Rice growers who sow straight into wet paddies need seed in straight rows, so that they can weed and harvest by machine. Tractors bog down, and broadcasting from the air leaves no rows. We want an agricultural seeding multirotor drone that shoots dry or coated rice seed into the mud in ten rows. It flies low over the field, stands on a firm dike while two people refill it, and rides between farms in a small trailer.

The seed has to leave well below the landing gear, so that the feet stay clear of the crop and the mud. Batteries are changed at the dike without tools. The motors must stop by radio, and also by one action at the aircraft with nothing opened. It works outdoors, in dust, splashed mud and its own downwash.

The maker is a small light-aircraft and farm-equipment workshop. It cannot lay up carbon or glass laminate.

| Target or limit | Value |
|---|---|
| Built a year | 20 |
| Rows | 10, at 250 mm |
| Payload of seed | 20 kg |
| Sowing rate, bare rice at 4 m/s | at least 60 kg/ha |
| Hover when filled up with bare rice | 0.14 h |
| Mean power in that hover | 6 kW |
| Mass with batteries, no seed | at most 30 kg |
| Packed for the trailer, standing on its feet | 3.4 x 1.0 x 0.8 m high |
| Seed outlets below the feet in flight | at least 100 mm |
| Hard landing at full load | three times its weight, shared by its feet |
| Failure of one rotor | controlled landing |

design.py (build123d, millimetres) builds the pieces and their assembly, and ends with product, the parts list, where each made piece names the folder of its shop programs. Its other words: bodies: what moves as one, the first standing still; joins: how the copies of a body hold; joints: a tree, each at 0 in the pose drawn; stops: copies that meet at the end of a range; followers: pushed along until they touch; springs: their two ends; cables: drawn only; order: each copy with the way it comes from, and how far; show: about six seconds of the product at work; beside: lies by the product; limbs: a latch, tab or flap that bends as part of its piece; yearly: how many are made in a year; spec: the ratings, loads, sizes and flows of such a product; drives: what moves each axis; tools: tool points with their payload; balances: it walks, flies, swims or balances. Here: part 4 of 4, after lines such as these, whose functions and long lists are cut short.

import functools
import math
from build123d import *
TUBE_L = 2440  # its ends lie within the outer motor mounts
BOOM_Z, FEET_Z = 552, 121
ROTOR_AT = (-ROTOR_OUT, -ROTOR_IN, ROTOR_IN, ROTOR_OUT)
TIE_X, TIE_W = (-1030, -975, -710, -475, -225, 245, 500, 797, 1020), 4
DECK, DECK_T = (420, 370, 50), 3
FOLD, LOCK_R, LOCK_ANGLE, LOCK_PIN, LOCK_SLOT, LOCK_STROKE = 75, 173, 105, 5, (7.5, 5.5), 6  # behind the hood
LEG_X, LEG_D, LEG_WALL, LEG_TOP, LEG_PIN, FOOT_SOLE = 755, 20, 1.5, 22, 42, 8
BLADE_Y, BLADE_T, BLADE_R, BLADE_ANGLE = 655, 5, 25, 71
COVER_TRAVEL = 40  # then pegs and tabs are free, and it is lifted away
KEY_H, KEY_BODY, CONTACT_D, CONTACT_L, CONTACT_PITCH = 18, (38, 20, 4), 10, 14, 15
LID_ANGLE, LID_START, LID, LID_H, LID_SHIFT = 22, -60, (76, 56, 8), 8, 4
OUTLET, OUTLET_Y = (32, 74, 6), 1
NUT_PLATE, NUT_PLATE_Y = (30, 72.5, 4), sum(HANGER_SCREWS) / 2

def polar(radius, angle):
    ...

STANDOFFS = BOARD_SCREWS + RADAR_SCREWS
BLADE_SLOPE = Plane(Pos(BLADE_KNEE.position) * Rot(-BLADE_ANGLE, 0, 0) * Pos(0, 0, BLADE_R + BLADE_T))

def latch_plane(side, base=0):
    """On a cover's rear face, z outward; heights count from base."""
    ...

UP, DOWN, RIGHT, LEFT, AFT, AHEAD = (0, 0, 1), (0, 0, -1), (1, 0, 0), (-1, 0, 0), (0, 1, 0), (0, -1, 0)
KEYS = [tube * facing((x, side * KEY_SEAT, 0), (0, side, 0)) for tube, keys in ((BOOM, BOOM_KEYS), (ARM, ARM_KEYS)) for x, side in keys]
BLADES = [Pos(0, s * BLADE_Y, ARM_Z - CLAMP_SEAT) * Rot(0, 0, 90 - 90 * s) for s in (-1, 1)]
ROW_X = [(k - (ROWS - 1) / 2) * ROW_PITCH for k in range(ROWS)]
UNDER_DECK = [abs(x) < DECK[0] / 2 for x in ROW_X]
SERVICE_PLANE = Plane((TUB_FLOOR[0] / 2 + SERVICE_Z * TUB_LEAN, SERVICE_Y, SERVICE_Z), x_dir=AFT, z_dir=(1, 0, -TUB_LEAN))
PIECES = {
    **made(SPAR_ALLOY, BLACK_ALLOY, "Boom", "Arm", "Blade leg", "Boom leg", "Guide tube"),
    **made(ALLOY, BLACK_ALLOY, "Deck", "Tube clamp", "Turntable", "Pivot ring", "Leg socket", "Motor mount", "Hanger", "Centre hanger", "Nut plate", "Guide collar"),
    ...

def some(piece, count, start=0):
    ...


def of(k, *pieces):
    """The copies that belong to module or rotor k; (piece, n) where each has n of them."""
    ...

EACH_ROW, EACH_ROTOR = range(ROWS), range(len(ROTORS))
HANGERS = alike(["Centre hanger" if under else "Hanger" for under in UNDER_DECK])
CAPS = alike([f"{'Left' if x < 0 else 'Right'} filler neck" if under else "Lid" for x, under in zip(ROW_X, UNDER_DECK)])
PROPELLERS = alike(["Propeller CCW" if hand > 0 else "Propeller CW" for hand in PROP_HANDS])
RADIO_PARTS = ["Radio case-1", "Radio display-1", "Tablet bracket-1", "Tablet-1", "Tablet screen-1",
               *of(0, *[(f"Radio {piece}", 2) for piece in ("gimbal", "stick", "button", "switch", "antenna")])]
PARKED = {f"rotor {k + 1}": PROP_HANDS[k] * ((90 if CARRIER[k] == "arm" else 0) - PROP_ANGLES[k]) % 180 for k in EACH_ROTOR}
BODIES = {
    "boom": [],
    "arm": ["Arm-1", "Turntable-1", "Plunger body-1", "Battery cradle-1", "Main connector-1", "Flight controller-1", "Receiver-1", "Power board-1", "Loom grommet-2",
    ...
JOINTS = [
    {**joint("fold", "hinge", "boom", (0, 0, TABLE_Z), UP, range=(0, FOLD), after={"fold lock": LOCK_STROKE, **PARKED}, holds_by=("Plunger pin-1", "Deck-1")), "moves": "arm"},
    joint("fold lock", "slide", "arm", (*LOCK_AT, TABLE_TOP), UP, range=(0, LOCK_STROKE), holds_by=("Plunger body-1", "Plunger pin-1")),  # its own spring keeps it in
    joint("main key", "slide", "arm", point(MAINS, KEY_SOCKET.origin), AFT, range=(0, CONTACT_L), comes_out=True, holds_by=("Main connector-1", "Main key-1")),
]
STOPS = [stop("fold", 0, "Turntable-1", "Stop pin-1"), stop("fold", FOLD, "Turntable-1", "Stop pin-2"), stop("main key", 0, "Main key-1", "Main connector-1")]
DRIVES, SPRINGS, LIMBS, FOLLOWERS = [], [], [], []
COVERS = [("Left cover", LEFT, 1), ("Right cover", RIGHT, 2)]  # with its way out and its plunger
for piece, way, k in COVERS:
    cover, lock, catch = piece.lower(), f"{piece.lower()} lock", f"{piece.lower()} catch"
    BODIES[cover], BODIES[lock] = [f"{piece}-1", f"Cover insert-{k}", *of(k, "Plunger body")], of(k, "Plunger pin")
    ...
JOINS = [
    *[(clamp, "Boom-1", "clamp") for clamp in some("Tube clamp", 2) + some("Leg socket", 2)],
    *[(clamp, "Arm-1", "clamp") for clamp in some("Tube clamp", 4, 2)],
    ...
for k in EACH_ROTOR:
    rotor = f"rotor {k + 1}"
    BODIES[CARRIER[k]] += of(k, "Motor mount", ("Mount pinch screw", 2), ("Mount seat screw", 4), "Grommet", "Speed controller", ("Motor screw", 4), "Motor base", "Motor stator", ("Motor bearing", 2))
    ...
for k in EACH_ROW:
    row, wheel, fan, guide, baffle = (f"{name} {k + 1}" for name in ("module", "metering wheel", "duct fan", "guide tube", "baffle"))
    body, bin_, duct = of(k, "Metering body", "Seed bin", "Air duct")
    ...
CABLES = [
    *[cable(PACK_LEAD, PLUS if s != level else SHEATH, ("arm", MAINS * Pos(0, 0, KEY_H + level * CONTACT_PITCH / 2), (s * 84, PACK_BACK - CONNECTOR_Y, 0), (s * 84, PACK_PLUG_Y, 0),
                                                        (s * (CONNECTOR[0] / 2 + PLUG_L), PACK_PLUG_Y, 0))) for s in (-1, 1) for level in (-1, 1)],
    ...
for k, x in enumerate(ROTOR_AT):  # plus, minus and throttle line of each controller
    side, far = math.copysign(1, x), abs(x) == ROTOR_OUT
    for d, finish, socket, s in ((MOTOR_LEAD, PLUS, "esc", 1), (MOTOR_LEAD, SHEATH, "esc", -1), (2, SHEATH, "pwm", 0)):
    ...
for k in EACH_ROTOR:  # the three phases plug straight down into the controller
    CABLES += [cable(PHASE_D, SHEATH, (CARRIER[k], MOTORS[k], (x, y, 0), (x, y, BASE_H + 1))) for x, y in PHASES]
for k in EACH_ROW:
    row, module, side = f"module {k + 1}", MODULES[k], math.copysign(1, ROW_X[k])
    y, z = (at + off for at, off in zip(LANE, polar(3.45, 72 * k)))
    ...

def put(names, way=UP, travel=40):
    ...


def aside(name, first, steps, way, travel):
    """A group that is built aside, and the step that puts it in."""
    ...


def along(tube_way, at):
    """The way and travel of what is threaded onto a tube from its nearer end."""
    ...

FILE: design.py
def propulsion_steps(k):
    """Motor and controller are screwed together aside. Their plugged leads go down through the grommet on a draw cord, and the unit follows onto its mount."""
    motor = of(k, "Motor base", "Motor stator", ("Motor bearing", 2), "Motor magnet ring", "Motor rotor")
    return [*aside(f"propulsion {k + 1}", f"Speed controller-{k + 1}", [put(motor), put(of(k, ("Motor screw", 4)), DOWN)], UP, 40), put(of(k, ("Mount seat screw", 4)), DOWN, 60)]


def keyed(fitting, key, tube_way, at):
    """A fitting is threaded on, and its key screw sets it at once."""
    return [put(fitting, *along(tube_way, at)), put(of(key, "Key screw"), [round(v) for v in Plane(KEYS[key]).z_dir])]


def module_steps(k):
    inner_bearing, outer_bearing = zip(of(k, ("Bearing outer ring", 2)), of(k, ("Bearing inner ring", 2)))
    steps = [
        {"put": of(k, "Baffle spring"), "path": [(0, -25, 0), (30, 0, 0)]}, {"put": of(k, "Baffle"), "path": [(0, -30, 0), (0, 0, 14), (40, 0, 0)]},
        put(inner_bearing, RIGHT), *aside(f"shaft {k + 1}", f"Wheel shaft-{k + 1}", [put(of(k, "Drive pin"))], RIGHT, 50),
        put(of(k, "Brush"), LEFT, 60), put(of(k, "Brush screw"), LEFT), put(of(k, "Coupling"), LEFT), put(of(k, "Gearmotor", "Gearmotor output"), LEFT),
        put(of(k, ("Gearmotor screw", 2)), RIGHT, 60), put(of(k, ("Set screw", 2)), DOWN, 70), put(of(k, "Baffle pin"), LEFT, 70), put(of(k, "Metering wheel"), RIGHT),
        *aside(f"hatch {k + 1}", f"Wheel hatch-{k + 1}", [put(outer_bearing, LEFT)], RIGHT, 20), put(of(k, ("Hatch screw", 2)), RIGHT),
        put(of(k, "Air duct"), UP, 180), put(of(k, "Guide bush"), DOWN), *aside(f"guide {k + 1}", f"Guide collar-{k + 1}", [put(of(k, "Guide tube"), DOWN)], UP, 400),
        put(of(k, "Guide stop pin"), AHEAD), put(of(k, "Fan housing", "Fan impeller")), put(of(k, ("Fan screw", 2))), put(of(k, "Fan cowl"), UP, 90), put(of(k, ("Cowl screw", 2)), DOWN, 180),
        put(of(k, "Seed sensor", "Module board"), LEFT), put(of(k, ("Board screw", 2)), LEFT, 50),
        *aside(f"bin {k + 1}", f"Seed bin-{k + 1}", [{"put": of(k, "Nut plate"), "path": [(0, 0, -5), (0, OUTLET_Y - NUT_PLATE_Y, 0), (0, 0, -240)]}, put(of(k, ("Nut plate screw", 2))),
                                                     put(CAPS[k], (0, *polar(1, 90 + LID_ANGLE)))], UP, 140), put(of(k, ("Bin pin", 2)), RIGHT, 70),
        put(of(k, "Left housing"), LEFT, 50), put(of(k, "Module plug"), RIGHT, 50), put(of(k, "Right housing"), RIGHT, 50),
        put(of(k, ("Housing screw", 4))[:2], LEFT), put(of(k, ("Housing screw", 4))[2:], RIGHT),
    ]
    return [*aside(f"seeder {k + 1}", f"Metering body-{k + 1}", steps, DOWN, 80), put(of(k, ("Bin screw", 2)), UP, 80)]


ON_BOOM = [*[(x, [put(HANGERS[k], *along(RIGHT, x))]) for k, x in enumerate(ROW_X)], *[(x, keyed(f"Motor mount-{k + 1}", k, RIGHT, x)) for k, x in enumerate(ROTOR_AT)],
           *[(x, keyed(f"Leg socket-{k + 1}", k + 6, RIGHT, x)) for k, x in enumerate((-LEG_X, LEG_X))],
           (DECK[0] / 2, [put("Deck rim-1", RIGHT, DECK[0]), put("Deck rim-2", LEFT, DECK[0]), put(some("Rim screw", 4), DOWN)])]
ON_ARM = [*[(y, keyed(f"Motor mount-{k + 5}", k + 8, AFT, y)) for k, y in enumerate(ROTOR_AT)],
          *[(y, keyed(f"Tube clamp-{k + 5}", k + 14, AFT, y)) for k, y in enumerate((-BLADE_Y, BLADE_Y))]]
ORDER = [
    {"put": ["Deck-1"]}, *[step for k in (0, 1) for step in (put(of(k, "Stop pin")), put(of(k, "Stop screw"), DOWN))],
    put(some("Tube clamp", 2) + some("Standoff", len(STANDOFFS)), DOWN), put(some("Clamp seat screw", 8) + some("Deck screw", len(STANDOFFS))), put("Thrust washer-1"),
    *aside("turntable", "Turntable-1", [put(some("Tube clamp", 2, 2)), put(some("Clamp seat screw", 8, 8), DOWN)], UP, 40),
    put("Thrust washer-2", UP, 60), put("Pivot ring-1", UP, 60),
    *[step for k in range(4) for step in aside(f"pivot screw {k + 1}", f"Pivot screw-{k + 1}", [put(of(k, "Disc spring stack"))], DOWN, 60)],
    put(["Plunger body-1", "Plunger pin-1"], UP, 60),
    put("Boom-1", RIGHT, TUBE_L), put(some("Key screw", 2, 4), AHEAD), put(some("Clamp pinch screw", 4), DOWN), put("Arm-1", AHEAD, TUBE_L), put(some("Key screw", 2, 12), RIGHT),
    *[step for _, steps in sorted(ON_BOOM + ON_ARM, key=lambda fitting: abs(fitting[0])) for step in steps],
    put(some("Clamp pinch screw", 8, 4) + some("Socket pinch screw", 6)), put(some("Mount pinch screw", 8), AFT), put(some("Mount pinch screw", 8, 8), LEFT),
    *[put([f"Hanger pinch screw-{k + 1}" for k in EACH_ROW if UNDER_DECK[k] == under], way) for under, way in ((True, UP), (False, AHEAD))],
    put([*some("Grommet", 8), "Loom grommet-2"], UP, 20), put("Loom grommet-1", AHEAD, 20), *[step for k in EACH_ROTOR for step in propulsion_steps(k)],
    *[put(plug, way) for plug, way in zip(some("Tube plug", 4), (LEFT, RIGHT, AHEAD, AFT))],
    put(some("Blade leg", 2) + some("Boom leg", 2), DOWN, 50), put(some("Leg screw", 8) + some("Foot", 2), DOWN), put(some("Wing screw", 2), RIGHT, 50),
    *[put(of(k, ("Blade screw", 2)), tuple(Plane(blade * Location(BLADE_SLOPE)).z_dir), 20) for k, blade in enumerate(BLADES)],
    put(["Converter-1", *some("Bulkhead", 2)], DOWN, 60), put(some("Unit screw", 2) + some("Bulkhead screw", 4), DOWN, 80),
    # The lower board's two supply leads are soldered on at the bench; their plugs go up through the pivot and the shelf.
    put(["Power board-2", "Seeding board-1"], DOWN), put(some("Standoff screw", 8), DOWN), {"put": ["Lead tie-1"], "in_place": "tied"},
    *[step for k in EACH_ROW for step in module_steps(k)], {"put": some("Cable tie", len(TIE_X)), "in_place": "tied"},
    put("Height radar-1", DOWN), put(some("Unit screw", 2, 2), DOWN),
    *aside("cradle", "Battery cradle-1", [put(some("Cradle insert", 2)), put(some("Cradle insert", 2, 2), AFT), put(["Power board-1", "Main connector-1", "Flight controller-1"], UP, 60),
                                          put(some("Shelf screw", 4), UP, 60), put(some("Connector screw", 4), DOWN)], UP, 60),
    put(some("Cradle screw", 4)), {"put": some("Supply plug", 4), "path": [(0, -8, 0), (0, 0, 60)]},
    *aside("tub", "Tub-1", [put("Service socket-1", tuple(SERVICE_PLANE.z_dir)), put("Service nut-1", tuple(-SERVICE_PLANE.z_dir))], DOWN, 560), put(some("Tub screw", 8), DOWN, 80), put(some("Deck hatch", 4)),
    *aside("hood", "Hood-1", [put(["Status window-1", "Mast-1", *some("Rod antenna", 2)]), put("GNSS antenna-1"), put([*some("Antenna nut", 2), "Receiver-1", "Status lamp-1"], DOWN, 110)], UP, 120),
    put(some("Hood screw", 2)), put(some("Hood screw", 2, 2), AFT),
    put(some("Battery", 2), UP, 100), {"put": some("Strap", 4), "in_place": "threaded"}, put("Battery plug-1", LEFT), put("Battery plug-2", RIGHT),
    *[step for piece, way, k in COVERS for step in ({"put": [f"{piece}-1"], "path": [(way[0] * COVER_TRAVEL, 0, 0), (0, 0, 110)]},
                                                    *[put(names, tuple(latch_plane(way[0]).z_dir), 20) for names in (f"Cover insert-{k}", of(k, "Plunger body", "Plunger pin"))])],
    put(PROPELLERS), put(some("Hub screw", 16)), put("Main key-1", AFT, 25), put(RADIO_PARTS, AHEAD, 100),
]


def running(rotor_turns, wheel_angle, fan_turns):
    return {**{name: angle + 360 * rotor_turns for name, angle in PARKED.items()},
            **{f"metering wheel {k + 1}": wheel_angle for k in EACH_ROW}, **{f"duct fan {k + 1}": 360 * fan_turns for k in EACH_ROW}}


product = {
    "name": "Eight-rotor agricultural seeding drone",
    "yearly": 20,
    "pieces": PIECES, "bodies": BODIES, "joins": JOINS, "joints": JOINTS, "stops": STOPS, "limbs": LIMBS, "followers": FOLLOWERS, "springs": SPRINGS, "drives": DRIVES,
    # 44.4 V: two 6S packs in series, by 25 mm2 leads, through the main connector and its key; its Hall sensor reports the current to the flight controller.
    #   Hover takes 135 A with full bins of rice and 175 A at the rated 20 kg; all motors at their rated torque 216 A; full power 351 A, for seconds.
    #   Each power board has a plugged pair of 16 mm2 leads of its own (183 A at most) and feeds four speed controllers, each by a 60 A fuse, an XT60
    #   and 2 x 2.5 mm2: 15 to 20 A in hover, 42 A for seconds. No fuse is common to two rotors. Each controller has its own PWM line from the flight controller.
    # 24 V: the converter on the boom board's 30 A outlet, 28 A. The seeding board feeds each module, 2.8 A, and the radar. The modules hang on a CAN bus of
    #   their own at 125 kbit/s, terminated at its star point; the seeding board talks to the flight controller by a serial link, and the radar by a CAN pair beside it.
    # 3.3 V: a regulator on the seeding board and on each module board, 0.1 A. A module board drives its gearmotor by a DRV8871 and its fan by
    #   a PWM line, and reads the encoder, the fan's tacho and the seed sensor, each by a lead of its own.
    # 5 V: the flight controller's power module on the arm board's fused outlet, 2 A, for the receiver, the status lamp and the GNSS antenna.
    # Stop: the radio's motor stop switch disarms all controllers; pulling the main key, outside on the hood's tail, cuts every rail.
    # All boards have a conformal coat.
    "cables": CABLES,
    "order": ORDER,
    "show": [
        {"move": running(2, 0, 0), "seconds": 1, "steady": True},  # hover
        {"move": running(7, 480, 12), "seconds": 2.5, "steady": True},  # sow
        {"move": {**running(8, 480, 14), **{f"guide tube {k + 1}": FEET_Z for k in EACH_ROW}}, "seconds": 1},
        {"move": {"main key": CONTACT_L, "fold lock": LOCK_STROKE, **{f"module {k + 1}": -ROW_X[k] * 0.03 for k in EACH_ROW}}, "seconds": 0.5},  # narrow the rows; the pinch screws are slackened first
        {"move": {"fold": FOLD}, "seconds": 1.2},
        {"move": {"fold lock": 0}, "seconds": 0.3},
    ],
    "tools": [{"on": "Boom-1", "at": (0, 0, BOOM_Z), "payload_kg": 20}],
    "balances": True,
    "beside": RADIO_PARTS,
    "spec": {"grams": 26000, "volts": 44.4, "watts": 6000, "run_hours": 0.14, "use": "outdoor"},
}
